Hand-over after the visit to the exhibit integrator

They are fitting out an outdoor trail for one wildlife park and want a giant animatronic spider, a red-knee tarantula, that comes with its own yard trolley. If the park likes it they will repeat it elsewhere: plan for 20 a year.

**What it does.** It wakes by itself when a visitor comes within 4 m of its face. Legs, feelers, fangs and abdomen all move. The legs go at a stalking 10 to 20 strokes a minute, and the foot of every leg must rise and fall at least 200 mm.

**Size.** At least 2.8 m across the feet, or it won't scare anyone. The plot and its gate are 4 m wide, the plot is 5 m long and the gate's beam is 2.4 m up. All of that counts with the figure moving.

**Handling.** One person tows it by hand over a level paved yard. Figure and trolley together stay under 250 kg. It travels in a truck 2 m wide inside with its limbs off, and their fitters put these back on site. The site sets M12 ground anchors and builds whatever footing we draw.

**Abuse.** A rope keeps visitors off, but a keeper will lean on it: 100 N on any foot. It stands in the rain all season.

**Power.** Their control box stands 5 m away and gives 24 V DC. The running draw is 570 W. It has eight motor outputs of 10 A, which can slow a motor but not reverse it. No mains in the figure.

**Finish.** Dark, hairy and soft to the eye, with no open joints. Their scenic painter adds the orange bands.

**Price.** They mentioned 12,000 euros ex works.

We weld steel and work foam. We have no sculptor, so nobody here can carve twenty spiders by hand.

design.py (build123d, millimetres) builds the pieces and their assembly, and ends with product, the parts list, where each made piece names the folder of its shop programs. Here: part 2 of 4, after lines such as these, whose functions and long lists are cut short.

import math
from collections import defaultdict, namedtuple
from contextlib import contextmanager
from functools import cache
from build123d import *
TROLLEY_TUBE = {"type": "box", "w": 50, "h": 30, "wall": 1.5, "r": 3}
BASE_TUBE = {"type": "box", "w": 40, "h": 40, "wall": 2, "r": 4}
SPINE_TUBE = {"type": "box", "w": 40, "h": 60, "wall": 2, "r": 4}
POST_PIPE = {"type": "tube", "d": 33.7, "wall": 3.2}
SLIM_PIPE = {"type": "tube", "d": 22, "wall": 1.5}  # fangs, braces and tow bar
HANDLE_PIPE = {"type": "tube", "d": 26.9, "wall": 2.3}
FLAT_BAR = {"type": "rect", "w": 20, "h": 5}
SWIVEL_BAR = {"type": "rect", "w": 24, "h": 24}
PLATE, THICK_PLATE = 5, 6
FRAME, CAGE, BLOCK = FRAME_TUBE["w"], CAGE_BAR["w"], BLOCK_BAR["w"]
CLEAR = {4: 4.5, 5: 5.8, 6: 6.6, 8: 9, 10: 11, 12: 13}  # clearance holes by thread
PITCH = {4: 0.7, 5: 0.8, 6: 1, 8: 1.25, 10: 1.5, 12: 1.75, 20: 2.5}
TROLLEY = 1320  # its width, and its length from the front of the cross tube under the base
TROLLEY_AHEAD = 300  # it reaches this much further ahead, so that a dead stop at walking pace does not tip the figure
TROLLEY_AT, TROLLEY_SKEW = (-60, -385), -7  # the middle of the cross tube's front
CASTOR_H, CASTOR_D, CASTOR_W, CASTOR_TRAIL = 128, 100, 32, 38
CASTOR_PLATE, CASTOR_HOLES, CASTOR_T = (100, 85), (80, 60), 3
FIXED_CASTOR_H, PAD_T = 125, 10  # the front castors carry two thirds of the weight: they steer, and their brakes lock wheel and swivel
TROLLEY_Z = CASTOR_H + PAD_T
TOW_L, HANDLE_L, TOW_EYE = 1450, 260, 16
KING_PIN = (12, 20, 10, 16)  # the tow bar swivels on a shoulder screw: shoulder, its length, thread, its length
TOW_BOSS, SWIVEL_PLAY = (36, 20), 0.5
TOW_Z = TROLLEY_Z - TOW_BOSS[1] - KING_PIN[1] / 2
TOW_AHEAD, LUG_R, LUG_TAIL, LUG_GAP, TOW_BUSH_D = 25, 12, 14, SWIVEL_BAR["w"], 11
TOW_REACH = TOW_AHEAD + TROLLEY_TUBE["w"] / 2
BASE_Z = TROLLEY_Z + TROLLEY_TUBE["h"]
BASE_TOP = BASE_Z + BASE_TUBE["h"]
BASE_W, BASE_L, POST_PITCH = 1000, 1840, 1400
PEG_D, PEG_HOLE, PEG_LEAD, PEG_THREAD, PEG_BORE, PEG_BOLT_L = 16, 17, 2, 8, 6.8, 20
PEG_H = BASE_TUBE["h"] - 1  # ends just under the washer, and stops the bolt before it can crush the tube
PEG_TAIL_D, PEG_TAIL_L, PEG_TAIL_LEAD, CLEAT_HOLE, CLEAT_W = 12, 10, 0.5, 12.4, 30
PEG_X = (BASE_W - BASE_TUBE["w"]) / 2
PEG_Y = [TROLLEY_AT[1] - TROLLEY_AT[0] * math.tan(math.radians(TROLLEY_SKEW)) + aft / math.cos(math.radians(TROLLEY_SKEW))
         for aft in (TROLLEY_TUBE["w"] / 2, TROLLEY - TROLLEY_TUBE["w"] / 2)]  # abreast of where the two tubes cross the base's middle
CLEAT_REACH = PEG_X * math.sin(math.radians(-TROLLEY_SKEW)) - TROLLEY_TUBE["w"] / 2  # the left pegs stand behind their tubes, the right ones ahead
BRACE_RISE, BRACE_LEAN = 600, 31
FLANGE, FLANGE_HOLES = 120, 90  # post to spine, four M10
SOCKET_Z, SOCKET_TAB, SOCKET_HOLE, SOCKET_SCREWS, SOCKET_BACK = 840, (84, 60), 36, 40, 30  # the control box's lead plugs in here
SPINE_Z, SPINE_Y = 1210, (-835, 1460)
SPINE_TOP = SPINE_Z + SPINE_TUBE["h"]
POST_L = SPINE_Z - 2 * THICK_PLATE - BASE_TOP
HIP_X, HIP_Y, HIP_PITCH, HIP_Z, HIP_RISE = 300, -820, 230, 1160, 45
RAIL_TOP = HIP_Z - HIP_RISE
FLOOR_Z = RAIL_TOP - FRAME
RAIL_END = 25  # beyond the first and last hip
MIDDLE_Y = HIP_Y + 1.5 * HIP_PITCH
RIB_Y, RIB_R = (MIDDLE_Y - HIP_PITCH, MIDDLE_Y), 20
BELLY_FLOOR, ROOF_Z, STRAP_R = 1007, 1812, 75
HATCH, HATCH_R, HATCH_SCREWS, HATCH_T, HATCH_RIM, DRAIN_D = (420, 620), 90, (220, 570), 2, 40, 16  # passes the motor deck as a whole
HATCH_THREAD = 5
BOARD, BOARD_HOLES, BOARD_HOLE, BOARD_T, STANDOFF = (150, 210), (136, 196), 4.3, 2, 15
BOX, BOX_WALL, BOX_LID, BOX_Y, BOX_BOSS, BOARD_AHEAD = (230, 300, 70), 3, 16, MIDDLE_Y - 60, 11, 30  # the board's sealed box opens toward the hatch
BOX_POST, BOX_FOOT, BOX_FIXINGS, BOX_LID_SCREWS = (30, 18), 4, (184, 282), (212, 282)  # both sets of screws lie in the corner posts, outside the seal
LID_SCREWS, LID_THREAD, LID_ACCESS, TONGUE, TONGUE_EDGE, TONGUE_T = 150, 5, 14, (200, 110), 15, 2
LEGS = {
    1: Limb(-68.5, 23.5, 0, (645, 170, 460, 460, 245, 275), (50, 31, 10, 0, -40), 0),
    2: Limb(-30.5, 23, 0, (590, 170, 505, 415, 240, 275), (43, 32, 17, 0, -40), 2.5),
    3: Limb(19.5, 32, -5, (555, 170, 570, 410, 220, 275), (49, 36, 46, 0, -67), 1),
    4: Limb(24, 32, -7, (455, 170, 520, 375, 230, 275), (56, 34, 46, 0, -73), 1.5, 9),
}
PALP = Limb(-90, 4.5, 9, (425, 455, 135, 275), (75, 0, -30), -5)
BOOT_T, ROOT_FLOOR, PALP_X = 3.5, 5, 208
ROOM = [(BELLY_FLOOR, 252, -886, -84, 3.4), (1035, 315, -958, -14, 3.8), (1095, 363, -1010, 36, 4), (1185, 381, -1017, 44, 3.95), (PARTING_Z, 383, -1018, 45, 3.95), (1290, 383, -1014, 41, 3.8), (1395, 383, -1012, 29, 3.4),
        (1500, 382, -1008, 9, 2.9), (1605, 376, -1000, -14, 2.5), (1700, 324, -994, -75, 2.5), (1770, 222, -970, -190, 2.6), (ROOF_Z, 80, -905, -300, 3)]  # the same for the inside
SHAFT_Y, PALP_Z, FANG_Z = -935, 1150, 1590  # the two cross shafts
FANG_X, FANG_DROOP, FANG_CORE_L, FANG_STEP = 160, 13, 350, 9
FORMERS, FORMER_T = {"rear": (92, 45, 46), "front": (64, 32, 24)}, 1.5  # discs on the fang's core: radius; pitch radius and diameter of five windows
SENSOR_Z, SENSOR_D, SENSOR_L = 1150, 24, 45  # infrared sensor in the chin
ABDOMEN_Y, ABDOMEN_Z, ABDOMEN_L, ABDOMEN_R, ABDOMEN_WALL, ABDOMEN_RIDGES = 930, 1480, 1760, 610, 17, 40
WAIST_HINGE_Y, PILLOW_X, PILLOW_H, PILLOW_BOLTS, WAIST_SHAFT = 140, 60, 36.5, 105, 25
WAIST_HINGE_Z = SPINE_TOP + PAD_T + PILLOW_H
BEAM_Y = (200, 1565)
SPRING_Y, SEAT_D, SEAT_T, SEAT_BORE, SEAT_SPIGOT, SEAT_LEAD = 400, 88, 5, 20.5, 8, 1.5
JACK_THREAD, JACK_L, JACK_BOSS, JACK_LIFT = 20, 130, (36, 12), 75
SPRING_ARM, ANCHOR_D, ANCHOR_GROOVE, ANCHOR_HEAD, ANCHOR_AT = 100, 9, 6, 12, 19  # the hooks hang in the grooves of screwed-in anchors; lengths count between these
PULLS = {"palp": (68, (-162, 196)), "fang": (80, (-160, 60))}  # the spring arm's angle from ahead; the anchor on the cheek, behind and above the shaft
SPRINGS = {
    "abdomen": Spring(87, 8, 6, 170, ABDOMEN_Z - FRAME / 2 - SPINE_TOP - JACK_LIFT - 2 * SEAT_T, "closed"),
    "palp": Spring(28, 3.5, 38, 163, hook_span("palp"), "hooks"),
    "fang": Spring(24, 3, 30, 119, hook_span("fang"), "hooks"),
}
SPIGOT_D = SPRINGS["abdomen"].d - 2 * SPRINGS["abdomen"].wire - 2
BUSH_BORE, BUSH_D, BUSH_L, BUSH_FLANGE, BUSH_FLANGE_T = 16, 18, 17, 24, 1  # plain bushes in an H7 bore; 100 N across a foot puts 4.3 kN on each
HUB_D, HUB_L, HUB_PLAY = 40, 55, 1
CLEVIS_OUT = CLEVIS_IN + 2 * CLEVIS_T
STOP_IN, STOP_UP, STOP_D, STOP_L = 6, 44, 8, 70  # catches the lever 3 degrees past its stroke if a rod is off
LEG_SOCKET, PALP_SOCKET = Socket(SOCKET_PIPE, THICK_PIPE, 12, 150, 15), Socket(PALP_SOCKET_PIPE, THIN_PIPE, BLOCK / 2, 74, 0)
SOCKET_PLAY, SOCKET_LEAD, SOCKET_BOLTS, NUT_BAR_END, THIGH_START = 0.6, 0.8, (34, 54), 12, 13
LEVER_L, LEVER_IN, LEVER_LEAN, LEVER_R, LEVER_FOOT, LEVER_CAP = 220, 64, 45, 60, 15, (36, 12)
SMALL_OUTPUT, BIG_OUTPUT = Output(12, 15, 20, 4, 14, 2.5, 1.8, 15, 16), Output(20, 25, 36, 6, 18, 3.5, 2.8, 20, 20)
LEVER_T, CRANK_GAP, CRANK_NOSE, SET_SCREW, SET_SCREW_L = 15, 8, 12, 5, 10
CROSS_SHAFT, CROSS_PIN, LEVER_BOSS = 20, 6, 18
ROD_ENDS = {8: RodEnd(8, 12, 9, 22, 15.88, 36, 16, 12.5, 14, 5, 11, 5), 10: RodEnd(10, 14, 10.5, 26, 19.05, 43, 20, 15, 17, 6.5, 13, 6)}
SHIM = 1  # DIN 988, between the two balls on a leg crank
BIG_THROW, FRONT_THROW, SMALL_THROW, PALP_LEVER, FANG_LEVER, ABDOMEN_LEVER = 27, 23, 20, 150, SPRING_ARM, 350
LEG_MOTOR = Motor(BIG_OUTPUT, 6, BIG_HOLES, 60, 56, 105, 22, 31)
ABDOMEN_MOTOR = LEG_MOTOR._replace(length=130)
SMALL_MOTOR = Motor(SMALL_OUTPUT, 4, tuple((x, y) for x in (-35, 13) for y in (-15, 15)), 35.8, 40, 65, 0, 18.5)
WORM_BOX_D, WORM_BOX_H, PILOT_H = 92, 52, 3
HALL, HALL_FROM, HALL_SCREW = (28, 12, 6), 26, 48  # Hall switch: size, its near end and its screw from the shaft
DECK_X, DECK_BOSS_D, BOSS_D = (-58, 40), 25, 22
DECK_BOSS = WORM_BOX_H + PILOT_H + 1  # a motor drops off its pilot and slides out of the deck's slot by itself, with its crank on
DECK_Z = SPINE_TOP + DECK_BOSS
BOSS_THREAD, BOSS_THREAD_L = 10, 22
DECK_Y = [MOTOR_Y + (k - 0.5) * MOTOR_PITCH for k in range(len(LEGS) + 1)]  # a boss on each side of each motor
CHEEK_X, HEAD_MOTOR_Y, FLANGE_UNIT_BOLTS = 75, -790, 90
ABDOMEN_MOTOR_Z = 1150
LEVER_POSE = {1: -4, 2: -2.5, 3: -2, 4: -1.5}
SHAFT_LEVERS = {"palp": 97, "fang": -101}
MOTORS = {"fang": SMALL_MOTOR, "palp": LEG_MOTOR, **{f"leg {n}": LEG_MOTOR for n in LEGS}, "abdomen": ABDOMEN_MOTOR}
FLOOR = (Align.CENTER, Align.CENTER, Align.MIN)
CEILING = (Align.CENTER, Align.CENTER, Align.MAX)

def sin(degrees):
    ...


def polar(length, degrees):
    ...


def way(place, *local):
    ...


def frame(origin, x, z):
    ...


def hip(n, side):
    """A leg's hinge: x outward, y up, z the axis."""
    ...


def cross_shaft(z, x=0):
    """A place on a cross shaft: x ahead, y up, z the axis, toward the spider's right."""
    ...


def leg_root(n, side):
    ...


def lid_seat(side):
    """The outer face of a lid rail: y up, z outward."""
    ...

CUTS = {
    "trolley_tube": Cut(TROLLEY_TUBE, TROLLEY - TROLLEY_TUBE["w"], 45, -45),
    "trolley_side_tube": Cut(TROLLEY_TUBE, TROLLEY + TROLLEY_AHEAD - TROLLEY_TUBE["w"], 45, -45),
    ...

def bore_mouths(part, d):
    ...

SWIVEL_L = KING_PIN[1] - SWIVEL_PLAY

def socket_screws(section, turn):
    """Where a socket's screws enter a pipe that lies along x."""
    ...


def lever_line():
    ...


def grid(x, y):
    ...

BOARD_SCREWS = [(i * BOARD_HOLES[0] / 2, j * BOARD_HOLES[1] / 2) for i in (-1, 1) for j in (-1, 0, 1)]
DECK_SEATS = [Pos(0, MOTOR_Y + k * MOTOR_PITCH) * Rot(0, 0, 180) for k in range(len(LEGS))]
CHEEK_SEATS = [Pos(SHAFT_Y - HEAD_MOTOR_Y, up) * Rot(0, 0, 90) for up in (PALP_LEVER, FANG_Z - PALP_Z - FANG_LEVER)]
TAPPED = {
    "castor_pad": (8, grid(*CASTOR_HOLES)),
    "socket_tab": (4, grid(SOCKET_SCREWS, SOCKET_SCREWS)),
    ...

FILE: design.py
def plate(outline, thickness, name=None):
    with BuildPart() as flat:
        extrude(outline, amount=thickness, dir=(0, 0, 1))
        if name:
            thread, places = TAPPED[name]
            with Locations(*places):
                Cylinder(thread / 2, thickness, align=FLOOR, mode=Mode.SUBTRACT)
    return flat.part


def motor_holes(motor):
    with BuildSketch() as holes:
        Circle(motor.output.pilot / 2 + 0.25)
        with Locations(*motor.holes):
            Circle(CLEAR[motor.screw] / 2)
    return holes.sketch


def pad_outline():
    with BuildSketch() as outline:
        RectangleRounded(*CASTOR_PLATE, 6)
        RectangleRounded(54, 54, 12, mode=Mode.SUBTRACT)
    return outline.sketch


def make_castor_pad():
    return plate(pad_outline(), PAD_T, "castor_pad")


def make_castor_packer():
    """Brings a fixed castor to the height of the swivel castors."""
    pad = pad_outline()
    with BuildSketch() as outline:
        add(pad)
        with Locations(*grid(*CASTOR_HOLES)):
            Circle(CLEAR[8] / 2, mode=Mode.SUBTRACT)
    return plate(outline.sketch, CASTOR_H - FIXED_CASTOR_H)


def make_trolley_cleat():
    """Carries a peg; its end, toward +x, is welded to the trolley's tube, flush with the top."""
    with BuildSketch() as outline:
        Circle(CLEAT_W / 2)
        Rectangle(CLEAT_REACH, CLEAT_W, align=(Align.MIN, Align.CENTER))
        Circle(CLEAT_HOLE / 2, mode=Mode.SUBTRACT)
    return plate(outline.sketch, PLATE)


def make_tow_lug():
    with BuildSketch() as outline:
        Circle(LUG_R)
        Rectangle(TOW_REACH + SWIVEL_BAR["h"] / 2 - 4, LUG_TAIL, align=(Align.MIN, Align.CENTER))
        Circle(CLEAR[8] / 2, mode=Mode.SUBTRACT)
    return plate(outline.sketch, PLATE)


def make_post_flange():
    with BuildSketch() as outline:
        RectangleRounded(FLANGE, FLANGE, 10)
        Circle(12, mode=Mode.SUBTRACT)  # vents the post
        with Locations(*grid(FLANGE_HOLES, FLANGE_HOLES)):
            Circle(CLEAR[10] / 2, mode=Mode.SUBTRACT)
    return plate(outline.sketch, THICK_PLATE)


def make_socket_tab():
    with BuildSketch() as outline:
        RectangleRounded(*SOCKET_TAB, 4)
        Circle(SOCKET_HOLE / 2 + 0.25, mode=Mode.SUBTRACT)
    return plate(outline.sketch, PLATE, "socket_tab")


def make_pillow_plate():
    with BuildSketch() as outline:
        RectangleRounded(2 * PILLOW_X + 40, 140, 10)
        RectangleRounded(70, 70, 15, mode=Mode.SUBTRACT)
    return plate(outline.sketch, PAD_T, "pillow_plate")


def make_motor_deck():
    holes = motor_holes(LEG_MOTOR)
    with BuildSketch() as outline:
        with Locations((sum(DECK_X) / 2, (DECK_Y[0] + DECK_Y[-1]) / 2)):
            RectangleRounded(DECK_X[1] - DECK_X[0], DECK_Y[-1] - DECK_Y[0] + 40, 40)
        with Locations(*[(0, y) for y in DECK_Y]):
            Circle(CLEAR[10] / 2, mode=Mode.SUBTRACT)
        with Locations(*DECK_SEATS):
            add(holes, mode=Mode.SUBTRACT)
            Rectangle(2 * DECK_X[1], BIG_OUTPUT.journal + 1, align=(Align.MAX, Align.CENTER), mode=Mode.SUBTRACT)
    return plate(outline.sketch, PLATE, "motor_deck")


def make_motor_plate():
    holes = motor_holes(ABDOMEN_MOTOR)
    with BuildSketch() as outline:
        with Locations((-45, 45)):
            RectangleRounded(105, 45 + SPINE_TOP - 10 - ABDOMEN_MOTOR_Z, 10, align=(Align.MIN, Align.MAX))
        add(holes, mode=Mode.SUBTRACT)
    return plate(outline.sketch, PLATE, "motor_plate")


def make_cheek():
    """Stands on the front cross tube and carries both cross shafts and the motor of one of them. The palp shaft is its origin."""
    holes, upper = [motor_holes(MOTORS[name]) for name in ("palp", "fang")], FANG_Z - PALP_Z
    tube, seat, back = SHAFT_Y - HIP_Y + FRAME / 2, RAIL_TOP - PALP_Z, SHAFT_Y - HEAD_MOTOR_Y - 40
    with BuildSketch() as outline:
        Polygon((30, -62), (30, upper + 62), (back, upper + 78), (back, 60), (tube - FRAME, seat), (tube, seat), (tube, -62), align=None)
        fillet([v for v in outline.vertices() if v.X > 0 or v.Y > 0], 12)
        for at, size in (((-47, 246), (114, 268)), ((-100, upper + 21), (130, 52)), ((-80, 22), (80, 66))):
            with Locations(at):
                RectangleRounded(*size, 25, mode=Mode.SUBTRACT)
        with Locations(PULLS["palp"][1], Vector(PULLS["fang"][1]) + Vector(0, upper)):
            Circle(CLEAR[8] / 2, mode=Mode.SUBTRACT)
        with Locations((0, 0), (0, upper)):
            Circle(CROSS_SHAFT / 2 + 7.5, mode=Mode.SUBTRACT)
            with GridLocations(0, FLANGE_UNIT_BOLTS, 1, 2):  # UCFL204
                Circle(CLEAR[10] / 2, mode=Mode.SUBTRACT)
        for place, pattern in zip(CHEEK_SEATS, holes):
            with Locations(place):
                add(pattern, mode=Mode.SUBTRACT)
    return plate(outline.sketch, PLATE, "cheek")


def make_abdomen_arm():
    """Joins the waist shaft, its origin, to the beam."""
    near, top, boss = BEAM_Y[0] + 10 - WAIST_HINGE_Y, ABDOMEN_Z + 8 - WAIST_HINGE_Z, 26
    with BuildSketch() as outline:
        with BuildLine():
            Polyline(polar(boss, -45), (near + 75, top - 25), (near + 75, top), (near, top), polar(boss, 150))
            ThreePointArc(polar(boss, 150), polar(boss, 230), polar(boss, -45))
        make_face()
        Circle(WAIST_SHAFT / 2 + 0.15, mode=Mode.SUBTRACT)
    return plate(outline.sketch, PLATE)


def make_fang_former(name):
    """Welded on a fang's core; the foam is glued to its rim."""
    radius, pitch, window = FORMERS[name]
    with BuildSketch() as outline:
        Circle(radius)
        Circle(SLIM_PIPE["d"] / 2 + 0.15, mode=Mode.SUBTRACT)
        with PolarLocations(pitch, 5):
            Circle(window / 2, mode=Mode.SUBTRACT)
    return plate(outline.sketch, FORMER_T)


def make_lid_tongue():
    with BuildSketch() as outline:
        with Locations((0, -TONGUE_EDGE)):
            RectangleRounded(*TONGUE, 10, align=(Align.CENTER, Align.MIN))
        with GridLocations(LID_SCREWS, 0, 2, 1):
            Circle(CLEAR[LID_THREAD] / 2, mode=Mode.SUBTRACT)
    return plate(outline.sketch, TONGUE_T)


def arm_outline(length, boss):
    lean = math.degrees(math.acos((boss - CRANK_NOSE) / length))
    tip = Vector(length, 0)
    with BuildSketch() as outline:
        with BuildLine():
            ThreePointArc(polar(boss, lean), (-boss, 0), polar(boss, -lean))
            ThreePointArc(tip + polar(CRANK_NOSE, -lean), (length + CRANK_NOSE, 0), tip + polar(CRANK_NOSE, lean))
            for angle in (lean, -lean):
                Line(polar(boss, angle), tip + polar(CRANK_NOSE, angle))
        make_face()
    return outline.sketch


def arm(length, thread, bore, boss, thickness):
    outline = arm_outline(length, boss)
    with BuildPart() as blank:
        extrude(outline, amount=thickness, dir=(0, 0, 1))
        Cylinder(bore / 2, thickness, align=FLOOR, mode=Mode.SUBTRACT)
        chamfer(bore_mouths(blank, bore), 0.5)
        with Locations((length, 0)):
            Cylinder(thread / 2, thickness, align=FLOOR, mode=Mode.SUBTRACT)
    return blank.part


CRANKS = {"Front crank": (BIG_OUTPUT, FRONT_THROW, 10), "Large crank": (BIG_OUTPUT, BIG_THROW, 10),
          "Palp crank": (BIG_OUTPUT, SMALL_THROW, 8), "Small crank": (SMALL_OUTPUT, SMALL_THROW, 8)}  # shaft, throw, the pin's thread


def make_crank(name):
    """Its pin lies on +y, its keyway on +x and its set screw on -x."""
    size, throw, thread = CRANKS[name]
    blank = arm(throw, thread, size.d, size.boss, size.crank_t)
    with BuildPart() as crank:
        add(blank, rotation=(0, 0, 90))
        Box(size.d / 2 + size.in_hub, size.key, size.crank_t, align=(Align.MIN, Align.CENTER, Align.MIN), mode=Mode.SUBTRACT)
        with Locations(Location((0, 0, size.crank_t / 2), (0, -90, 0))):
            Cylinder(SET_SCREW / 2, size.boss + 1, align=FLOOR, mode=Mode.SUBTRACT)
    return crank.part


def make_shaft_lever(length):
    blank = arm(length, 8, CROSS_SHAFT, LEVER_BOSS, LEVER_T)
    with BuildPart() as lever:
        add(blank)
        with Locations(Location((0, 0, LEVER_T / 2), (90, 0, 0))):
            Cylinder(CROSS_PIN / 2, 3 * LEVER_BOSS, mode=Mode.SUBTRACT)
    return lever.part


# ================================================================ turned pieces

# outside, bore, length
RINGS = {
    "tow_bush": (TOW_BUSH_D, 8.2, LUG_GAP),
    "tow_boss": (TOW_BOSS[0], BOSS_THREAD - PITCH[BOSS_THREAD], TOW_BOSS[1]),
    "jack_boss": (JACK_BOSS[0], JACK_THREAD - PITCH[JACK_THREAD], JACK_BOSS[1]),
    "leg_hub": (HUB_D, BUSH_BORE, HUB_L),  # opened out after welding
    "rod_spacer_m8": (ROD_ENDS[8].spacer_d, 8.2, ROD_ENDS[8].spacer),
    "rod_spacer_m10": (ROD_ENDS[10].spacer_d, 10.2, ROD_ENDS[10].spacer),
    "deck_boss": (DECK_BOSS_D, BOSS_THREAD - PITCH[BOSS_THREAD], DECK_BOSS),
    "lever_cap": (LEVER_CAP[0], BOSS_THREAD - PITCH[BOSS_THREAD], LEVER_CAP[1]),
    "beam_boss": (BOSS_D, BOSS_THREAD - PITCH[BOSS_THREAD], SPINE_TUBE["w"] / 2 + PLATE + CRANK_GAP + BIG_OUTPUT.crank_t - FRAME / 2),
}
ARM_X = {name: CHEEK_X - CRANK_GAP - MOTORS[name].output.crank_t - 2 * ROD_ENDS[8].spacer - ROD_ENDS[8].width - LEVER_T / 2 for name in SHAFT_LEVERS}  # the rod lies between crank and lever
SPRING_ARM_X = CHEEK_X - 2 * ANCHOR_AT - LEVER_T / 2
# diameter, length, and cross pins as place and angle
SHAFTS = {
    "palp_shaft": (CROSS_SHAFT, 2 * PALP_X + BLOCK, [*((-side * PALP_X, 90 + PALP.rise + side * PALP.pose) for side in (1, -1)), (-ARM_X["palp"], 90 + SHAFT_LEVERS["palp"]), (SPRING_ARM_X, 90 + PULLS["palp"][0])]),
    "fang_shaft": (CROSS_SHAFT, 2 * FANG_X + BLOCK, [*((-side * FANG_X, 90 - FANG_DROOP) for side in (1, -1)), (ARM_X["fang"], 90 + SHAFT_LEVERS["fang"]), (-SPRING_ARM_X, 90 + PULLS["fang"][0])]),
    "waist_shaft": (WAIST_SHAFT, 2 * PILLOW_X + 46, []),
}


def make_ring(name):
    outside, bore, length = RINGS[name]
    with BuildPart() as spacer:
        Cylinder(outside / 2, length, align=FLOOR)
        Cylinder(bore / 2, length, align=FLOOR, mode=Mode.SUBTRACT)
    return spacer.part


def make_boss(name, thread=BOSS_THREAD):
    blank = make_ring(name)
    with BuildPart() as boss:
        add(blank)
        with Locations((0, 0, RINGS[name][2])):
            Cylinder(thread / 2, BOSS_THREAD_L, align=CEILING, mode=Mode.SUBTRACT)
    return boss.part


def make_trolley_peg():
    """Stands on its shoulder, with its tail welded under the cleat. It is drilled through, so that rain drains."""
    with BuildPart() as peg:
        Cylinder(PEG_D / 2, PEG_H, align=FLOOR)
        Cylinder(PEG_TAIL_D / 2, PEG_TAIL_L, align=CEILING)
        chamfer(peg.edges().group_by(Axis.Z)[-1], PEG_LEAD)
        chamfer(peg.edges().group_by(Axis.Z)[0], PEG_TAIL_LEAD)
        with Locations((0, 0, PEG_H)):
            Cylinder(PEG_BORE / 2, PEG_H + PEG_TAIL_L, align=CEILING, mode=Mode.SUBTRACT)
            Cylinder(PEG_THREAD / 2, BOSS_THREAD_L, align=CEILING, mode=Mode.SUBTRACT)
    return peg.part


def make_shaft(name):
    d, length, pins = SHAFTS[name]
    with BuildPart() as shaft:
        Cylinder(d / 2, length)
        chamfer(shaft.edges().filter_by(GeomType.CIRCLE), 1)
        for at, angle in pins:
            with Locations(Pos(0, 0, at) * Rot(0, 0, angle) * Rot(0, 90, 0)):
                Cylinder(CROSS_PIN / 2, 2 * d, mode=Mode.SUBTRACT)
    return shaft.part


def make_leg_hub():
    with BuildPart() as hub:
        Cylinder(HUB_D / 2, HUB_L, align=FLOOR)
        Cylinder(BUSH_D / 2, HUB_L, align=FLOOR, mode=Mode.SUBTRACT)
        chamfer(bore_mouths(hub, BUSH_D), 0.5)
    return hub.part


def make_socket(size):
    """Lies along x, with the limb's hinge at its origin."""
    bore, length = size.pipe["d"] + SOCKET_PLAY, size.end - size.start
    with BuildPart() as socket:
        with Locations(Plane.YZ.offset(size.start)):
            Cylinder(size.stock["d"] / 2, length, align=FLOOR)
            Cylinder(bore / 2, length, align=FLOOR, mode=Mode.SUBTRACT)
        chamfer(max(bore_mouths(socket, bore), key=lambda edge: edge.center().X), SOCKET_LEAD)
        if size is LEG_SOCKET:
            Cylinder(HUB_D / 2, HUB_L, mode=Mode.SUBTRACT)
        with Locations(*socket_screws(size.stock, size.turn)):
            Cylinder(CLEAR[8] / 2, size.stock["d"], mode=Mode.SUBTRACT)
    return socket.part


def make_spring_seat():
    with BuildPart() as seat:
        Cylinder(SEAT_D / 2, SEAT_T, align=FLOOR)
        Cylinder(SPIGOT_D / 2, SEAT_T + SEAT_SPIGOT, align=FLOOR)
        chamfer(seat.edges().group_by(Axis.Z)[-1], SEAT_LEAD)
        Cylinder(SEAT_BORE / 2, SEAT_T + SEAT_SPIGOT, align=FLOOR, mode=Mode.SUBTRACT)
    return seat.part


def make_spring(name):
    size = SPRINGS[name]
    with BuildPart() as spring:
        Cylinder(size.d / 2, size.fitted, align=FLOOR)
        Cylinder(size.d / 2 - size.wire, size.fitted, align=FLOOR, mode=Mode.SUBTRACT)
    return spring.part


def make_hatch_frame():
    with BuildSketch() as outline:
        RectangleRounded(*HATCH, HATCH_R)
        RectangleRounded(*(size - 2 * HATCH_RIM for size in HATCH), HATCH_R - HATCH_RIM, mode=Mode.SUBTRACT)
        with Locations(*grid(*HATCH_SCREWS)):
            Circle(CLEAR[HATCH_THREAD] / 2, mode=Mode.SUBTRACT)
    return plate(outline.sketch, HATCH_T)


def make_fuse_board():
    with BuildSketch() as outline:
        Rectangle(*BOARD)
        with Locations(*BOARD_SCREWS):
            Circle(BOARD_HOLE / 2, mode=Mode.SUBTRACT)
    return plate(outline.sketch, BOARD_T)


# ================================================================ bought pieces

HEXAGON = {4: 7, 6: 10, 8: 13, 10: 16, 12: 18, 20: 30}  # across flats
SHOULDER = PLATE + CRANK_GAP  # of a motor's shaft, above its face
MOTOR_THREAD, PLUG_L = 9, 14


def hexagon(af, height, at=0):
    with BuildPart() as prism:
        with BuildSketch(Plane.XY.offset(at)):
            RegularPolygon(af / 2, 6, major_radius=False)
        extrude(amount=height)
    return prism.part


def make_hex_bolt(d, length):
    with BuildPart() as bolt:
        add(hexagon(HEXAGON[d], {8: 5.3, 10: 6.4}[d]))
        Cylinder(d / 2, length, align=CEILING)
    return bolt.part


def make_cap_screw(d, length):
    head, key = {4: (7, 3), 5: (8.5, 4), 6: (10, 5), 8: (13, 6), 10: (16, 8)}[d]
    with BuildPart() as screw:
        Cylinder(head / 2, d, align=FLOOR)
        Cylinder(d / 2, length, align=CEILING)
        add(hexagon(key, d, 0.45 * d), mode=Mode.SUBTRACT)
    return screw.part


def make_shoulder_screw(d, length, thread, thread_l):
    """ISO 7379."""
    head, height, key = {12: (18, 8, 6), 16: (24, 10, 8)}[d]
    with BuildPart() as screw:
        Cylinder(head / 2, height, align=FLOOR)
        for across, to in ((d - 0.04, length), (thread, length + thread_l)):
            Cylinder(across / 2, to, align=CEILING)
        chamfer(screw.edges().group_by(Axis.Z)[0], 1)
        add(hexagon(key, height, 0.45 * height), mode=Mode.SUBTRACT)
    return screw.part


def make_set_screw(d, length):
    with BuildPart() as screw:
        Cylinder(d / 2, length, align=CEILING)
        add(hexagon(d / 2, -0.45 * d), mode=Mode.SUBTRACT)
    return screw.part


def make_lock_nut(d):
    height, collar = {8: (6.8, 9.2), 10: (8.4, 11.4), 12: (10.8, 14.4)}[d]
    with BuildPart() as nut:
        add(hexagon(HEXAGON[d], height))
        Cylinder(0.47 * HEXAGON[d], collar, align=FLOOR)
        Cylinder(d / 2, collar, align=FLOOR, mode=Mode.SUBTRACT)
    return nut.part


def make_jam_nut(d):
    with BuildPart() as nut:
        add(hexagon(HEXAGON[d], d / 2))
        Cylinder(d / 2, d, mode=Mode.SUBTRACT)
    return nut.part


WASHERS = {10: (10.5, 20, 2), 12: (13, 24, 2.5), "shim": (10.1, 16, SHIM), "hold-down": (8.4, 23, 4)}


def make_washer(d):
    bore, outside, thickness = WASHERS[d]
    with BuildPart() as washer:
        Cylinder(outside / 2, thickness, align=FLOOR)
        Cylinder(bore / 2, thickness, align=FLOOR, mode=Mode.SUBTRACT)
    return washer.part


def make_spring_pin(d, length):
    with BuildPart() as pin:
        Cylinder(d / 2, length)
        Cylinder(0.3 * d, length, mode=Mode.SUBTRACT)
        Box(d, 0.1 * d, length, align=(Align.MIN, Align.CENTER, Align.CENTER), mode=Mode.SUBTRACT)
    return pin.part


def make_key(size):
    with BuildPart() as key:
        with BuildSketch():
            SlotOverall(size.key_l, size.key)
        extrude(amount=size.key)
    return key.part


def key_seat(size):
    return frame((size.d / 2 - size.in_shaft, 0, SHOULDER + size.crank_t / 2), (0, 0, 1), (1, 0, 0))


ANCHOR_THREAD_L = 15


def make_spring_anchor():
    with BuildPart() as anchor:
        add(hexagon(HEXAGON[8], 4))
        Cylinder(4, ANCHOR_THREAD_L, align=CEILING)
        Cylinder(ANCHOR_D / 2, ANCHOR_AT - 2.5, align=FLOOR)
        Cylinder(ANCHOR_GROOVE / 2, ANCHOR_AT + 3, align=FLOOR)
        with Locations((0, 0, ANCHOR_AT + 2.5)):
            Cylinder(ANCHOR_HEAD / 2, 2.5, align=FLOOR)
    return anchor.part


def make_standoff():
    with BuildPart() as standoff:
        add(hexagon(HEXAGON[4], STANDOFF))
        Cylinder(2, 8, align=CEILING)
        with Locations((0, 0, STANDOFF)):
            Cylinder(2, 9, align=CEILING, mode=Mode.SUBTRACT)
    return standoff.part


def make_hip_bush():
    """Its flange stands on z = 0."""
    with BuildPart() as bush:
        Cylinder(BUSH_FLANGE / 2, BUSH_FLANGE_T, align=FLOOR)
        Cylinder(BUSH_D / 2, BUSH_L - BUSH_FLANGE_T, align=CEILING)
        chamfer(bush.edges().group_by(Axis.Z)[0], 0.5)
        Cylinder(BUSH_BORE / 2 + 0.02, 2 * BUSH_L, mode=Mode.SUBTRACT)
    return bush.part


def make_rod_end(d):
    """The bolt lies along z and the shank along +x."""
    size = ROD_ENDS[d]
    with BuildPart() as body:
        Cylinder(size.eye / 2, size.eye_w)
        with Locations(Location((size.reach, 0, 0), (0, -90, 0)) * Rot(0, 0, 30)):
            Cylinder(size.neck / 2, size.reach - (size.ball + size.eye) / 4, align=FLOOR)
            add(hexagon(size.af, size.hex_l))
            Cylinder(d / 2, size.depth, align=FLOOR, mode=Mode.SUBTRACT)
        with Locations((0, 0, size.eye_w / 2), (0, 0, -size.eye_w / 2)):  # the race lies a little below the eye's faces
            Cylinder(0.35 * size.ball + 0.15 * size.eye, 0.1 * size.eye_w, mode=Mode.SUBTRACT)
        Sphere(size.ball / 2 + 0.03, mode=Mode.SUBTRACT)
    return body.part


def make_rod_end_ball(d):
    size = ROD_ENDS[d]
    with BuildPart() as ball:
        Sphere(size.ball / 2)
        Box(size.eye, size.eye, size.width, mode=Mode.INTERSECT)
        Cylinder(d / 2, size.width, mode=Mode.SUBTRACT)
    return ball.part


# bore, seat, inner ring's outside, its length, its short end from the middle
INSERTS = {"UCFL204": (CROSS_SHAFT, 47, 28.2, 31, 12.7), "UCP205": (WAIST_SHAFT, 52, 33.7, 34.1, 14.3)}
FLANGE_UNIT_T, FLANGE_UNIT_MIDDLE, PILLOW_FOOT, GRUB, GRUB_L = 12, 15, 15, 6, 8


def grub_seats(unit):
    """Where the tips of an insert's two M6 grub screws bear on the shaft."""
    bore, _, _, length, short = INSERTS[unit]
    return [Pos(0, 0, length - short - 4.5) * Rot(0, 0, turn) * Rot(0, 90, 0) * Pos(0, 0, bore / 2) for turn in (30, 150)]


def make_insert_ring(unit):
    """The inner ring of a housed bearing."""
    bore, _, outside, length, short = INSERTS[unit]
    with BuildPart() as race:
        with Locations((0, 0, -short)):
            Cylinder(outside / 2, length, align=FLOOR)
            Cylinder(bore / 2, length, align=FLOOR, mode=Mode.SUBTRACT)
        with Locations(*[seat * Pos(0, 0, -2) for seat in grub_seats(unit)]):
            Cylinder(GRUB / 2, outside / 2, align=FLOOR, mode=Mode.SUBTRACT)
    return race.part


def make_flange_bearing():
    """UCFL204: housing with the insert's outer ring, about the bearing's middle."""
    _, seat, race, *_ = INSERTS["UCFL204"]
    with BuildPart() as housing:
        with BuildSketch(Plane.XY.offset(-FLANGE_UNIT_MIDDLE)) as foot:
            Polygon((73, 0), (0, 32.9), (-73, 0), (0, -32.9), align=None)
            fillet([v for v in foot.vertices() if abs(v.Y) < 1], 11.5)
            fillet([v for v in foot.vertices() if abs(v.X) < 1], 30)
            with GridLocations(FLANGE_UNIT_BOLTS, 0, 2, 1):
                Circle(6, mode=Mode.SUBTRACT)
        extrude(amount=FLANGE_UNIT_T)
        Cylinder(27.6, 21)
        with Locations(Pos(0, 0, 5) * Rot(0, 0, -50) * Rot(0, 90, 0)):  # grease nipple
            Cylinder(3, 36, align=FLOOR)
        with Locations((0, 0, 18.5), (0, 0, -18.5)):
            Cylinder(seat / 2 - 2, 20, mode=Mode.SUBTRACT)
        Cylinder(race / 2 + 0.05, 40, mode=Mode.SUBTRACT)
    return housing.part

def make_pillow_block():
    """UCP205: housing with the insert's outer ring, about the bearing's middle; its foot lies toward -y."""
    _, seat, race, *_ = INSERTS["UCP205"]
    with BuildPart() as housing:
        with BuildSketch(Plane.XZ.offset(PILLOW_H)):
            RectangleRounded(140, 38, 11)
            with GridLocations(PILLOW_BOLTS, 0, 2, 1):
                SlotOverall(18, 13, mode=Mode.SUBTRACT)
        extrude(amount=-PILLOW_FOOT)
        with BuildSketch():
            Circle(34.5)
            Polygon((-38.6, -29), (38.6, -29), (34.5, 0), (-34.5, 0), align=None)
        extrude(amount=12, both=True)
        with Locations(Rot(0, 0, 60) * Rot(0, 90, 0)):  # grease nipple
            Cylinder(3, 41, align=FLOOR)
        with Locations((0, 0, 18.5), (0, 0, -18.5)):
            Cylinder(seat / 2 - 2, 20, mode=Mode.SUBTRACT)
        Cylinder(race / 2 + 0.05, 40, mode=Mode.SUBTRACT)
    return housing.part


def motor_plug(motor):
    return (-motor.start - motor.length - PLUG_L, motor.beside, -motor.below)


def make_gearmotor(motor):
    """Its mounting face lies on z = 0, the shaft points to +z and the can to -x."""
    with BuildPart() as case:
        if motor is SMALL_MOTOR:
            with BuildSketch():
                with Locations((-motor.start, 0)):
                    RectangleRounded(58, 40, 3, align=(Align.MIN, Align.CENTER))
            extrude(amount=-2 * motor.below)
        else:
            Cylinder(WORM_BOX_D / 2, WORM_BOX_H - 4, align=CEILING)
            Cylinder(WORM_BOX_D / 2 - 12, WORM_BOX_H, align=CEILING)
            with Locations(Location((-motor.start, motor.beside, -motor.below), (0, 90, 0))):  # the worm's housing and the motor's flange
                Cylinder(10.5, motor.start + 40, align=FLOOR)
                Cylinder(motor.can / 2 - 4, 26, align=FLOOR)
        with Locations(Location((-motor.start, motor.beside, -motor.below), (0, -90, 0))):
            Cylinder(motor.can / 2, motor.length, align=FLOOR)
            Box(12, 18, motor.length + PLUG_L, align=FLOOR)  # keyed and sealed two-pole socket
        Cylinder(motor.output.pilot / 2, PILOT_H, align=FLOOR)
        Cylinder(motor.output.journal / 2 + 0.05, 60, mode=Mode.SUBTRACT)
        with Locations(*motor.holes):
            Cylinder(motor.screw / 2, MOTOR_THREAD, align=CEILING, mode=Mode.SUBTRACT)
    return case.part


def make_motor_shaft(size):
    key = make_key(size)
    with BuildPart() as shaft:
        Cylinder(size.d / 2, SHOULDER + size.crank_t + 1, align=FLOOR)
        chamfer(shaft.edges().group_by(Axis.Z)[-1], 0.5)
        with Locations((0, 0, SHOULDER)):
            Cylinder(size.journal / 2, 42.9, align=CEILING)
        add(key_seat(size) * key, mode=Mode.SUBTRACT)
    return shaft.part


TIE_W, TIE_T, TRUNK_D, MOTOR_LEAD_D, SENSOR_LEAD_D = 7.6, 1.5, 20, 6.5, 4
TRUNK_X = -(SPINE_TUBE["w"] + TRUNK_D) / 2 - 1
# The longer leads of the leg motors are tied to their cans, clear of the levers, and loop from there into the sockets
TIED_MOTORS, TIE_BACK, LEAD_LOOP_R, LEAD_OUT = ("leg 2", "leg 3", "leg 4"), 40, 26, 15
TIED_LEAD_AT, TIED_LEAD_DIP = (LEG_MOTOR.can + MOTOR_LEAD_D) / 2 + 0.25, 45  # from the can's axis, and degrees below its aft side


def make_cable_tie():
    """Drawn tight round the spine and the cables beside it."""
    x, y, r = SPINE_TUBE["w"] / 2, SPINE_TUBE["h"] / 2, TRUNK_D / 2 + 1
    with BuildPart() as tie:
        with BuildSketch():
            inside = Polygon((x, -y), (x, y), (-x, y), (TRUNK_X - r, r), (TRUNK_X - r, -r), (-x, -y), align=None)
            offset(amount=TIE_T)
            add(inside, mode=Mode.SUBTRACT)
            with Locations((0, y + TIE_T)):
                Rectangle(10, 6, align=(Align.CENTER, Align.MIN))
        extrude(amount=TIE_W)
    return tie.part


def make_motor_tie():
    """Drawn tight round a motor's can and its lead, which lies toward +x."""
    can, middle = LEG_MOTOR.can / 2, Vector(TIED_LEAD_AT, 0)
    r = TIED_LEAD_AT - can
    lean = math.degrees(math.acos((can - r) / TIED_LEAD_AT))
    with BuildPart() as tie:
        with BuildSketch():
            with BuildLine():
                ThreePointArc(polar(can, lean), (-can, 0), polar(can, -lean))
                ThreePointArc(middle + polar(r, -lean), middle + polar(r, 0), middle + polar(r, lean))
                for angle in (lean, -lean):
                    Line(polar(can, angle), middle + polar(r, angle))
            inside = make_face()
            offset(amount=TIE_T)
            add(inside, mode=Mode.SUBTRACT)
            with Locations((-can - TIE_T / 2, 0)):
                Rectangle(6, 10, align=(Align.MAX, Align.CENTER))
        extrude(amount=TIE_W)
    return tie.part


# terminals on the fuse board, in its own x and y
TERMINAL_ROWS = (82, 60, 38, 16, -16, -38, -60, -82)
MOTOR_TERMINALS = {name: (64, y) for name, y in zip(MOTORS, TERMINAL_ROWS)}
SENSOR_TERMINALS = {name: (-65, y) for name, y in zip(("infrared", *MOTORS), TERMINAL_ROWS)}
TRUNK_TERMINAL = (-4, -89)
BOARD_SEAT, LEAD_RISE, TRUNK_RISE = Pos(0, BOARD_AHEAD, BOX_BOSS + STANDOFF), BOARD_T + 4, BOARD_T + 10.5
# thread, its length, hexagon, its height, cap, length outside, bore; the lock nut's hexagon and height
Gland = namedtuple("Gland", "d thread_l af hex_h cap length bore nut nut_h")
SMALL_GLAND, TRUNK_GLAND = Gland(12, 8, 15, 3.5, 16.7, 22, 7, 17, 5), Gland(32, 11, 36, 5, 39, 35, 21, 41, 7)


def gland_seat(terminal):
    """On the box's outside, in line with a terminal."""
    x, y = terminal
    if terminal == TRUNK_TERMINAL:
        return BOARD_SEAT * frame((x, -BOX[1] / 2 - BOARD_AHEAD, TRUNK_RISE), (1, 0, 0), (0, -1, 0))
    return BOARD_SEAT * frame((math.copysign(BOX[0] / 2, x), y, LEAD_RISE), (0, 0, 1), (x, 0, 0))


GLAND_ROWS = [(size, [gland_seat(at) for at in row]) for size, row in ((SMALL_GLAND, MOTOR_TERMINALS.values()), (SMALL_GLAND, SENSOR_TERMINALS.values()), (TRUNK_GLAND, [TRUNK_TERMINAL]))]
BOX_INSERTS, INSERT_L = [*((x, y + BOARD_AHEAD, BOX_BOSS) for x, y in BOARD_SCREWS), *((x, y, BOX[2]) for x, y in grid(*BOX_LID_SCREWS))], 9


def box_tray(height):
    """The box or its lid, open toward +z, with a post in each corner."""
    with BuildPart() as tray:
        with BuildSketch():
            RectangleRounded(*BOX[:2], 6)
        extrude(amount=height)
        with BuildSketch(Plane.XY.offset(BOX_WALL)):
            Rectangle(BOX[0] - 2 * BOX_WALL, BOX[1] - 2 * BOX_POST[1])
            Rectangle(BOX[0] - 2 * BOX_POST[0], BOX[1] - 2 * BOX_WALL)
        extrude(amount=height, mode=Mode.SUBTRACT)
    return tray.part


def make_board_box():
    tray = box_tray(BOX[2])
    with BuildPart() as box:
        add(tray)
        with Locations(*BOX_INSERTS[:len(BOARD_SCREWS)]):
            Cylinder(5.5, BOX_BOSS, align=CEILING)
        with Locations(*BOX_INSERTS):
            Cylinder(2, INSERT_L, align=CEILING, mode=Mode.SUBTRACT)
        with Locations(*[(x, y, BOX[2]) for x, y in grid(*BOX_FIXINGS)]):
            CounterBoreHole(CLEAR[4] / 2, 5, BOX[2] - BOX_FOOT)
        for size, seats in GLAND_ROWS:
            with Locations(*seats):
                Cylinder(size.d / 2 + 0.1, 4 * BOX_WALL, mode=Mode.SUBTRACT)
    return box.part


def make_box_lid():
    tray = box_tray(BOX_LID)
    with BuildPart() as lid:
        add(tray)
        with Locations(*[Location((x, y, 0), (180, 0, 0)) for x, y in grid(*BOX_LID_SCREWS)]):
            CounterBoreHole(CLEAR[4] / 2, 4.5, BOX_LID - BOX_FOOT)
    return lid.part


def make_gland(size):
    with BuildPart() as gland:
        add(hexagon(size.af, size.hex_h))
        with Locations((0, 0, size.length)):
            Cylinder(size.d / 2, size.length + size.thread_l, align=CEILING)
            Cylinder(size.cap / 2, size.length - size.hex_h - 2, align=CEILING)
        fillet(gland.edges().group_by(Axis.Z)[-1], (size.cap - size.d) / 2)
        Cylinder(size.bore / 2, 2 * size.length, mode=Mode.SUBTRACT)
    return gland.part


def make_gland_nut(size):
    with BuildPart() as nut:
        add(hexagon(size.nut, size.nut_h))
        Cylinder(size.d / 2, size.nut_h, align=FLOOR, mode=Mode.SUBTRACT)
    return nut.part


def make_hall_switch():
    with BuildPart() as switch:
        with Locations((HALL_FROM, 0)):
            Box(*HALL, align=(Align.MIN, Align.CENTER, Align.MIN))
        with Locations((HALL_SCREW, 0)):
            Cylinder(CLEAR[4] / 2, HALL[2], align=FLOOR, mode=Mode.SUBTRACT)
    return switch.part


def make_infrared_sensor():
    with BuildPart() as sensor:
        Cylinder(SENSOR_D / 2, SENSOR_L, align=FLOOR)
        chamfer(sensor.edges().group_by(Axis.Z)[-1], 5)
    return sensor.part


def make_supply_socket():
    with BuildPart() as socket:
        with BuildSketch():
            RectangleRounded(SOCKET_SCREWS + 10, SOCKET_SCREWS + 10, 4)
            with Locations(*grid(SOCKET_SCREWS, SOCKET_SCREWS)):
                Circle(CLEAR[4] / 2, mode=Mode.SUBTRACT)
        extrude(amount=3)
        Cylinder(SOCKET_HOLE / 2 + 2, 20, align=FLOOR)
        Cylinder(SOCKET_HOLE / 2, SOCKET_BACK, align=CEILING)
        with Locations((0, 0, 8)):
            Cylinder(SOCKET_HOLE / 2 - 1, 12, align=FLOOR, mode=Mode.SUBTRACT)
            Box(SOCKET_HOLE / 2 + 0.5, 3, 12, align=(Align.MIN, Align.CENTER, Align.MIN), mode=Mode.SUBTRACT)  # keyway
    return socket.part


FORK_IN, FORK_T, FORK_TOP, RACE_D, AXLE_D = 44, 2.5, -13, 64, 10
AXLE_AT = (-CASTOR_TRAIL, CASTOR_D / 2 - CASTOR_H)


def make_castor_plate():
    with BuildPart() as top:
        with BuildSketch():
            RectangleRounded(*CASTOR_PLATE, 7.5)
            with Locations(*grid(*CASTOR_HOLES)):
                Circle(CLEAR[8] / 2, mode=Mode.SUBTRACT)
        extrude(amount=-CASTOR_T)
        Cylinder(RACE_D / 2 - 4, 7.9, align=CEILING)  # upper ball race
        Cylinder(6, 16, align=CEILING)  # king pin, riveted under the fork
        with Locations((0, 0, FORK_TOP - FORK_T - 0.1)):
            Cylinder(9, 3, align=CEILING)
    return top.part


def make_castor_fork():
    x, z = AXLE_AT
    with BuildPart() as fork:
        with BuildSketch(Plane.YZ):  # bent sheet: a crown and two legs
            with Locations((0, FORK_TOP - CASTOR_H)):
                RectangleRounded(FORK_IN + 2 * FORK_T, 2 * CASTOR_H, 2.5 * FORK_T)
                RectangleRounded(FORK_IN, 2 * CASTOR_H - 2 * FORK_T, 1.5 * FORK_T, mode=Mode.SUBTRACT)
        extrude(amount=CASTOR_D, both=True)
        with BuildSketch(Plane.XZ) as side:
            Polygon((RACE_D / 2, FORK_TOP), (-RACE_D / 2, FORK_TOP), (x - 24, FORK_TOP - 8), (x - 13, z - 13), (x + 6, z - 13), (RACE_D / 2, FORK_TOP - 10), align=None)
            fillet(side.vertices().group_by(Axis.Y)[0], 11)
        extrude(amount=CASTOR_D, both=True, mode=Mode.INTERSECT)
        with Locations((0, 0, FORK_TOP)):  # lower ball race
            Cylinder(RACE_D / 2, 5, align=FLOOR)
            Cylinder(6.1, 20, mode=Mode.SUBTRACT)
        with Locations(Location((x, 0, z), (90, 0, 0))):
            Cylinder(AXLE_D / 2, FORK_IN + 2 * FORK_T + 16)
            add([hexagon(HEXAGON[10], way_out * 6.5, way_out * (FORK_IN / 2 + FORK_T)) for way_out in (1, -1)])
        with Locations(Location((x - 14, 0, FORK_TOP - 10), (0, -9, 0))):
            Box(60, FORK_IN + FORK_T, 2.6, align=(Align.MAX, Align.CENTER, Align.CENTER))
    return fork.part


def make_castor_wheel():
    with BuildPart() as wheel:
        Cylinder(CASTOR_D / 2, CASTOR_W)
        chamfer(wheel.edges().filter_by(GeomType.CIRCLE), 3)
        with Locations((0, 0, CASTOR_W / 2), (0, 0, -CASTOR_W / 2)):
            Cylinder(0.38 * CASTOR_D, 2, mode=Mode.SUBTRACT)
            Cylinder(0.33 * CASTOR_D, 19, mode=Mode.SUBTRACT)
        Cylinder(11, FORK_IN - 0.4)
        Cylinder(AXLE_D / 2 + 0.1, FORK_IN, mode=Mode.SUBTRACT)
    return wheel.part


FIXED_D = CASTOR_D  # wheel diameter
FIXED_W = CASTOR_W  # tread width
FIXED_H = FIXED_CASTOR_H  # height from the floor to the plate's top
FIXED_L = CASTOR_PLATE[0]  # plate length, along the way it rolls
FIXED_B = CASTOR_PLATE[1]  # plate width
FIXED_T = 2.5  # thickness of plate and legs
FIXED_HX = CASTOR_HOLES[0]  # hole spacing along the length
FIXED_HY = CASTOR_HOLES[1]  # hole spacing across, to the slots' middles
FIXED_HOLE = 9  # width of the bolt holes
FIXED_SLOT = 0  # how far a bolt can shift in its slot, 0 for a round hole
FIXED_TURN = 90  # the slots' angle from the plate's length
FIXED_HUB = 40  # room between the legs, the hub's length
FIXED_AXLE = 10  # axle diameter
FIXED_RIM = 74  # inside diameter of the tread ring
FIXED_ROUND = 0.22  # rounding of the tread's edges, as a share of its width


def make_fixed_bracket():
    z = FIXED_D / 2 - FIXED_H
    with BuildPart() as bracket:
        with Locations((0, 0, -FIXED_T / 2)):
            Box(FIXED_L, FIXED_B, FIXED_T)
        fillet(bracket.edges().filter_by(Axis.Z), FIXED_L * 0.08)
        with BuildSketch():
            for s, t in [(-1, -1), (-1, 1), (1, -1), (1, 1)]:
                with Locations((s * FIXED_HX / 2, t * FIXED_HY / 2)):
                    RectangleRounded(FIXED_HOLE + FIXED_SLOT, FIXED_HOLE, FIXED_HOLE * 0.499, rotation=s * t * FIXED_TURN)
        extrude(amount=-FIXED_T, mode=Mode.SUBTRACT)
        for s in (-1, 1):  # the legs taper from the plate to the axle
            with BuildSketch(Plane.XZ.offset(s * (FIXED_HUB + FIXED_T) / 2)):
                with Locations((0, -FIXED_T / 2)):
                    Rectangle(FIXED_L * 0.56, FIXED_T)
                with Locations((0, z)):
                    Circle(FIXED_AXLE * 1.3)
                make_hull()
            extrude(amount=FIXED_T / 2, both=True)
            with BuildSketch(Plane.XZ.offset(s * (FIXED_HUB / 2 + FIXED_T + FIXED_AXLE * 0.3))):  # bolt head and nut
                with Locations((0, z)):
                    RegularPolygon(FIXED_AXLE * 0.8, 6, major_radius=False)
            extrude(amount=FIXED_AXLE * 0.3, both=True)
        with Locations(Location((0, 0, z), (90, 0, 0))):
            Cylinder(FIXED_AXLE / 2, FIXED_HUB + 2 * FIXED_T)
    return bracket.part


def make_fixed_wheel():
    with BuildPart() as wheel:
        with Locations(Location((0, 0, FIXED_D / 2 - FIXED_H), (90, 0, 0))):
            Cylinder(FIXED_D / 2, FIXED_W)
            fillet(wheel.edges().filter_by(GeomType.CIRCLE), FIXED_W * FIXED_ROUND)
            Cylinder(FIXED_RIM / 2, FIXED_W, mode=Mode.SUBTRACT)
            Cylinder(FIXED_RIM / 2, FIXED_W * 0.4)  # the wheel's web, set in from the tread
            Cylinder(FIXED_AXLE * 1.15, FIXED_HUB - 0.4)
            Cylinder(FIXED_AXLE / 2 + 0.1, FIXED_HUB, mode=Mode.SUBTRACT)
    return wheel.part


def make_threaded_rod(d, length):
    with BuildPart() as rod:
        Cylinder(d / 2, length, align=CEILING)
    return rod.part


# ================================================================ where each copy stands, what holds it and when it goes in

PLACES, BODIES, RODS, TIPS = defaultdict(list), defaultdict(list, frame=[]), {}, {}
JOINS, JOINTS, LOOPS, DRIVES, SPRUNG, SLINGS, CABLES, BENCHES = [], [], [], [], [], [], [], [[]]
UP, DOWN, LEFT, AHEAD, ASTERN = Vector(0, 0, 1), Vector(0, 0, -1), Vector(1, 0, 0), Vector(0, -1, 0), Vector(0, 1, 0)
SIDES = {1: "left", -1: "right"}
FLIP = Rot(180, 0, 0)


def xyz(vector):
    return [round(value, 5) for value in vector]


def axis(place):
    return way(place, 0, 0, 1)


def copy(piece, place, body="frame", **joins):
    PLACES[piece].append(place)
    name = f"{piece}-{len(PLACES[piece])}"
    BODIES[body].append(name)
    JOINS.extend([name, other, kind] for kind, others in joins.items() for other in others)
    return name


def put(names, direction, travel):
    BENCHES[-1].append({"put": list(names), "from": xyz(direction), "travel": travel} if BENCHES[-1] else {"put": list(names)})


def fit(piece, place, direction, travel=60, body="frame", **joins):
    name = copy(piece, place, body, **joins)
    put([name], direction, travel)
    return name


def screw(piece, places, body="frame", travel=50, **joins):
    """Fasteners that come in along their own z. Cap screws are class 12.9; every screw in a tapped hole is set in medium threadlocker."""
    names = [copy(piece, place, body, **joins) for place in places]
    put(names, axis(places[0]), travel)
    return names


@contextmanager
def aside(name):
    """What is put in here is built on a bench of its own."""
    BENCHES.append([])
    yield [f"@{name}"]
    steps = BENCHES.pop()
    BENCHES[-1].append({"group": name, "steps": steps})


def hinge(name, place, on="frame", **more):
    JOINTS.append({"name": name, "type": "hinge", "on": on, "moves": name, "at": xyz(place.position), "axis": xyz(axis(place)), **more})


def mitred_frame(pieces, place, width, length):
    """Four tubes round a rectangle, given by their centre lines. Both sides run from the front."""
    ends = [Vector(x * width / 2, y * length / 2) for x, y in ((-1, -1), (1, -1), (1, 1), (-1, 1))]
    names = []
    for k, start in enumerate(ends):
        along = ends[(k + 1) % 4] - start
        seat = frame(start, UP.cross(along), along) if k < 3 else frame(ends[0], UP.cross(along), -along)
        names.append(fit(pieces[k], place * seat, UP, weld=names[-1:] + names[:1] * (k == 3)))
    return names


def build_trolley():
    place = Pos(*TROLLEY_AT) * Rot(0, 0, TROLLEY_SKEW)
    front = place * Pos(0, -TROLLEY_AHEAD, 0)
    wide, middle = TROLLEY_TUBE["w"], TROLLEY_Z + TROLLEY_TUBE["h"] / 2
    long, short = CASTOR_PLATE
    seats = [front * Pos(x * (TROLLEY - long) / 2, short / 2, CASTOR_H) for x in (-1, 1)] + [place * Pos(x * (TROLLEY - short) / 2, TROLLEY - long / 2, CASTOR_H) * Rot(0, 0, -90) for x in (1, -1)]
    king = front * Pos(0, wide / 2, TOW_Z)
    pivot = king * frame((0, -TOW_REACH, 0), ASTERN, LEFT)
    with aside("trolley") as trolley:
        tubes = mitred_frame(["Trolley tube", "Trolley side tube"] * 2, front * Pos(0, (TROLLEY + TROLLEY_AHEAD) / 2, middle), TROLLEY - wide, TROLLEY + TROLLEY_AHEAD - wide)
        across = fit("Trolley middle tube", place * frame((wide - TROLLEY / 2, wide / 2, middle), ASTERN, LEFT), UP, weld=tubes[1::2])  # carries the base and its front pegs
        fit("Trolley middle tube", place * frame((0, wide, middle), LEFT, ASTERN), UP, weld=[across, tubes[2]])
        for y, tube in zip(PEG_Y, (across, tubes[2])):
            for side in SIDES:  # the template that drills the base holds the pegs while their cleats are welded; the upper seam is dressed flush
                foot = Pos(side * PEG_X, y, BASE_Z) * Rot(0, 0, TROLLEY_SKEW - side * 90)
                with aside(f"{SIDES[side]} cleat of {tube}") as pegged:
                    cleat = fit("Trolley cleat", foot * Pos(0, 0, -PLATE), UP, weld=[tube])
                    fit("Trolley peg", foot, UP, weld=[cleat])
                put(pegged, way(foot, -1, 0, 0), 60)
        for k, seat in enumerate(seats):
            fit("Castor pad", seat, DOWN, weld=[tubes[k], tubes[k - 1]])
        fit("Tow boss", king * Pos(0, 0, KING_PIN[1] / 2), DOWN, weld=tubes[:1])
        for k, seat in enumerate(seats, 1):
            if k > 2:
                fit("Castor packer", seat * FLIP, DOWN)
                seat = seat * Pos(0, 0, FIXED_CASTOR_H - CASTOR_H)
                put([copy("Fixed castor bracket", seat), copy("Fixed castor wheel", seat, f"wheel {k}")], DOWN, 60)
                screw("Bolt M8x14", [seat * Pos(x, y, -FIXED_T) * FLIP for x, y in grid(*CASTOR_HOLES)], travel=20)
                hinge(f"wheel {k}", seat * Location((0, 0, FIXED_D / 2 - FIXED_H), (90, 0, 0)))
            else:
                fork = seat * Rot(0, 0, -90)
                wheel = fork * Location((AXLE_AT[0], 0, AXLE_AT[1]), (90, 0, 0))
                put([copy("Braked castor plate", seat), copy("Braked castor fork", fork, f"swivel {k}"), copy("Braked castor wheel", wheel, f"wheel {k}")], DOWN, 60)
                screw("Bolt M8x12", [seat * Pos(x, y, -CASTOR_T) * FLIP for x, y in grid(*CASTOR_HOLES)], travel=20)
                hinge(f"swivel {k}", seat)
                hinge(f"wheel {k}", wheel, f"swivel {k}")
        with aside("tow swivel") as swivel:
            block = fit("Tow swivel", king * Pos(0, 0, -SWIVEL_L / 2), UP, body="tow swivel")
            for at in (LUG_GAP / 2, -LUG_GAP / 2 - PLATE):
                fit("Tow lug", pivot * Pos(0, 0, at), way(pivot, 0, 0, at), body="tow swivel", weld=[block])
        put(swivel, DOWN, 40)
        screw("King pin", [king * FLIP * Pos(0, 0, KING_PIN[1] / 2)])
        hinge("tow swivel", king, range=[-88, 88], holds_by="hand")
        bar = pivot * Rot(0, 0, math.degrees(math.asin((TOW_Z - HANDLE_PIPE["d"] / 2) / TOW_L)))
        with aside("tow bar") as tow_bar:
            pole = fit("Tow bar", bar * frame((TOW_EYE, 0, 0), (0, -1, 0), (-1, 0, 0)), UP, body="tow bar")
            fit("Tow handle", bar * Pos(-TOW_L, 0, -HANDLE_L / 2), way(bar, -1, 0, 0), body="tow bar", weld=[pole])
            screw("Tow bush", [pivot * Pos(0, 0, -LUG_GAP / 2)], "tow swivel")
        put(tow_bar, way(bar, -1, 0, 0), 80)
        screw("Bolt M8x45", [pivot * Pos(0, 0, LUG_GAP / 2 + PLATE)], "tow swivel")
        screw("Lock nut M8", [pivot * FLIP * Pos(0, 0, LUG_GAP / 2 + PLATE)], "tow swivel")
        hinge("tow bar", pivot * FLIP, "tow swivel", range=[0, 60], after={"tow swivel": 11}, holds_by="hand")  # it rises between the palps; at 34 degrees its handle is 840 high
    put(trolley, UP, 100)


SUPPLY_SOCKET = frame((PLATE / 2, POST_PITCH + (POST_PIPE["d"] + SOCKET_TAB[0]) / 2, SOCKET_Z), ASTERN, LEFT)


def build_stand():
    wide, middle = BASE_TUBE["w"], BASE_Z + BASE_TUBE["h"] / 2
    with aside("stand") as stand:
        _, left, back, right = mitred_frame(["Base front", "Base side", "Base back", "Base side"], Pos(0, POST_PITCH - (BASE_L - wide) / 2, middle), BASE_W - wide, BASE_L - wide)
        across = fit("Base cross tube", frame((wide - BASE_W / 2, 0, middle), ASTERN, LEFT), UP, weld=[left, right])
        for foot, tube in ((Pos(0, 0, BASE_TOP), across), (Pos(0, POST_PITCH, BASE_TOP) * Rot(0, 0, 180), back)):
            post = fit("Post", foot, UP, weld=[tube])
            fit("Brace", foot * Pos(POST_PIPE["d"] / 2 + CUTS["brace"].length * sin(BRACE_LEAN), 0) * Rot(0, -BRACE_LEAN, 0), way(foot, 1, 0, 1), weld=[tube, post])
            fit("Post flange", foot * Pos(0, 0, POST_L), UP, weld=[post])
        fit("Socket tab", SUPPLY_SOCKET * Pos(0, 0, -PLATE), ASTERN, weld=[post])
    put(stand, UP, 100)
    seats = [Pos(side * PEG_X, y, BASE_TOP) for y in PEG_Y for side in SIDES]
    screw("Hold-down washer", seats)
    screw("Hold-down bolt, thread lock", [seat * Pos(0, 0, WASHERS["hold-down"][2]) for seat in seats])  # tightened to 8 N m
    fit("Supply socket", SUPPLY_SOCKET, LEFT)
    screw("Screw M4x8", [SUPPLY_SOCKET * Pos(x, y, 3) for x, y in grid(SOCKET_SCREWS, SOCKET_SCREWS)])


WAIST_HINGE = frame((0, WAIST_HINGE_Y, WAIST_HINGE_Z), ASTERN, LEFT)
BOX_AT = frame((0, BOX_Y, SPINE_Z - FLAT_BAR["h"]), LEFT, DOWN)
BOARD_AT = BOX_AT * BOARD_SEAT
MOTOR_AT = {
    **{f"leg {n}": Pos(0, 0, DECK_Z) * seat for n, seat in zip(LEGS, DECK_SEATS)},
    "palp": cross_shaft(PALP_Z, CHEEK_X + PLATE) * CHEEK_SEATS[0],
    "fang": cross_shaft(PALP_Z, -CHEEK_X - PLATE) * CHEEK_SEATS[1] * FLIP,
    "abdomen": frame((SPINE_TUBE["w"] / 2, WAIST_HINGE_Y + ABDOMEN_LEVER, ABDOMEN_MOTOR_Z), AHEAD, LEFT),
}


def build_chassis():
    level, inner = FLOOR_Z + FRAME / 2, FRAME / 2 - HIP_X
    with aside("chassis") as chassis:
        spine = fit("Spine", frame((0, SPINE_Y[0], SPINE_Z + SPINE_TUBE["h"] / 2), LEFT, ASTERN), UP)
        for y in (0, POST_PITCH):
            fit("Post flange", Pos(0, y, SPINE_Z - THICK_PLATE), DOWN, weld=[spine])
        fit("Pillow plate", Pos(0, WAIST_HINGE_Y, SPINE_TOP), UP, weld=[spine])
        fit("Motor plate", MOTOR_AT["abdomen"], LEFT, weld=[spine])
        fit("Jack boss", Pos(0, SPRING_Y, SPINE_TOP), UP, weld=[spine])
        for y in DECK_Y:
            fit("Deck boss", Pos(0, y, SPINE_TOP), UP, weld=[spine])
        for row in (-1, 1):
            fit("Board bar", frame((-CUTS["board_bar"].length / 2, BOX_Y + row * BOX_FIXINGS[1] / 2, SPINE_Z - FLAT_BAR["h"] / 2), ASTERN, LEFT), DOWN, weld=[spine])
        across = []
        for y in (HIP_Y, HIP_Y + 3 * HIP_PITCH):
            drop = fit("Drop tube", Pos(0, y, RAIL_TOP), DOWN, weld=[spine])
            across.append(fit("Cross tube", frame((inner, y, level), ASTERN, LEFT), DOWN, weld=[drop]))
        rails = {side: fit("Hip rail", frame((side * HIP_X, HIP_Y - RAIL_END, level), LEFT, ASTERN), side * LEFT, weld=across) for side in SIDES}
        for side in SIDES:
            fit("Belly strap", frame((0, MIDDLE_Y + side * HATCH_SCREWS[1] / 2, BELLY_FLOOR), LEFT, AHEAD), DOWN, weld=rails.values())
            for n in LEGS:
                fit("Clevis", hip(n, side) * Rot(0, 90, 0), UP, weld=[rails[side]])
        tie_y = SPINE_Y[0] - FRAME / 2
        tie = fit("Tie tube", frame((-CHEEK_X, tie_y, SPINE_Z + SPINE_TUBE["h"] / 2), ASTERN, LEFT), AHEAD, weld=[spine])
        cheeks = [fit("Cheek", cross_shaft(PALP_Z, x), AHEAD, 200, weld=[across[0], tie]) for x in (CHEEK_X + PLATE, -CHEEK_X)]
        fit("Tie tube", frame((-CHEEK_X, tie_y, FANG_Z - 25), ASTERN, LEFT), UP, 120, weld=cheeks)
        ribs = [fit("Rib", frame((0, y, RAIL_TOP), LEFT, AHEAD), UP, 150, weld=rails.values()) for y in RIB_Y]
        fit("Ridge bar", frame((0, RIB_Y[0] + CAGE / 2, ROOM[-1][0] - CAGE / 2), LEFT, ASTERN), UP, weld=ribs)
        for side in SIDES:
            fit("Lid rail", lid_seat(side) * frame((-CUTS["lid_rail"].length / 2, 0, -FLAT_BAR["h"] / 2), (0, 1, 0), (1, 0, 0)), side * LEFT, weld=ribs)
    put(chassis, UP, 200)
    spots = [Pos(x, post + y, SPINE_Z) for post in (0, POST_PITCH) for x, y in grid(FLANGE_HOLES, FLANGE_HOLES)]
    screw("Bolt M10x30", [spot * FLIP * Pos(0, 0, 2 * THICK_PLATE) for spot in spots])
    screw("Lock nut M10", spots, travel=30)


def hub_place(n, side):
    return hip(n, side) * Rot(0, 0, LEVER_POSE[n] + side * LEGS[n].pose)


def build_hip(n, side):
    body, fixed, hub_at, root = f"{SIDES[side]} leg {n}", hip(n, side), hub_place(n, side), leg_root(n, side)
    with aside(f"hub of {body}") as group:
        hub = fit("Leg hub", hub_at * Pos(0, 0, -HUB_L / 2), UP, body=body)
        fit("Leg socket", root, way(root, 1, 0, 0), body=body, weld=[hub])
        lever = fit("Leg lever", hub_at, way(hub_at, *polar(1, 90 + LEVER_LEAN)), body=body, weld=[hub])
        screw("Lever cap", [hub_at * Location(lever_line()[-1], (-90, 0, 0))], body, weld=[lever])
        for end in (fixed, fixed * FLIP):
            screw("Hip bush", [end * Pos(0, 0, HUB_L / 2)], body, 30, press=[hub])
    put(group, UP, 110)
    outside = Pos(0, 0, CLEVIS_OUT / 2)
    head, tail = (fixed, fixed * FLIP) if (side > 0) == (n == 1) else (fixed * FLIP, fixed)
    screw("Hinge pin", [head * outside], travel=CLEVIS_OUT + 30)
    screw("Washer M12", [tail * outside], travel=25)
    screw("Lock nut M12", [tail * outside * Pos(0, 0, WASHERS[12][2])], travel=25)
    screw("Stop pin", [Pos(way(fixed, -STOP_IN, STOP_UP, 0)) * head], travel=CLEVIS_OUT + 4, press=[f"Clevis-{n + (side < 0) * len(LEGS)}"])


GEARMOTORS = {SMALL_MOTOR: ("Small gearmotor", 3.02, 7, 26.7), LEG_MOTOR: ("Leg gearmotor", 17, 30, 15), ABDOMEN_MOTOR: ("Abdomen gearmotor", 25, 45, 10)}  # rated and peak N m, rpm
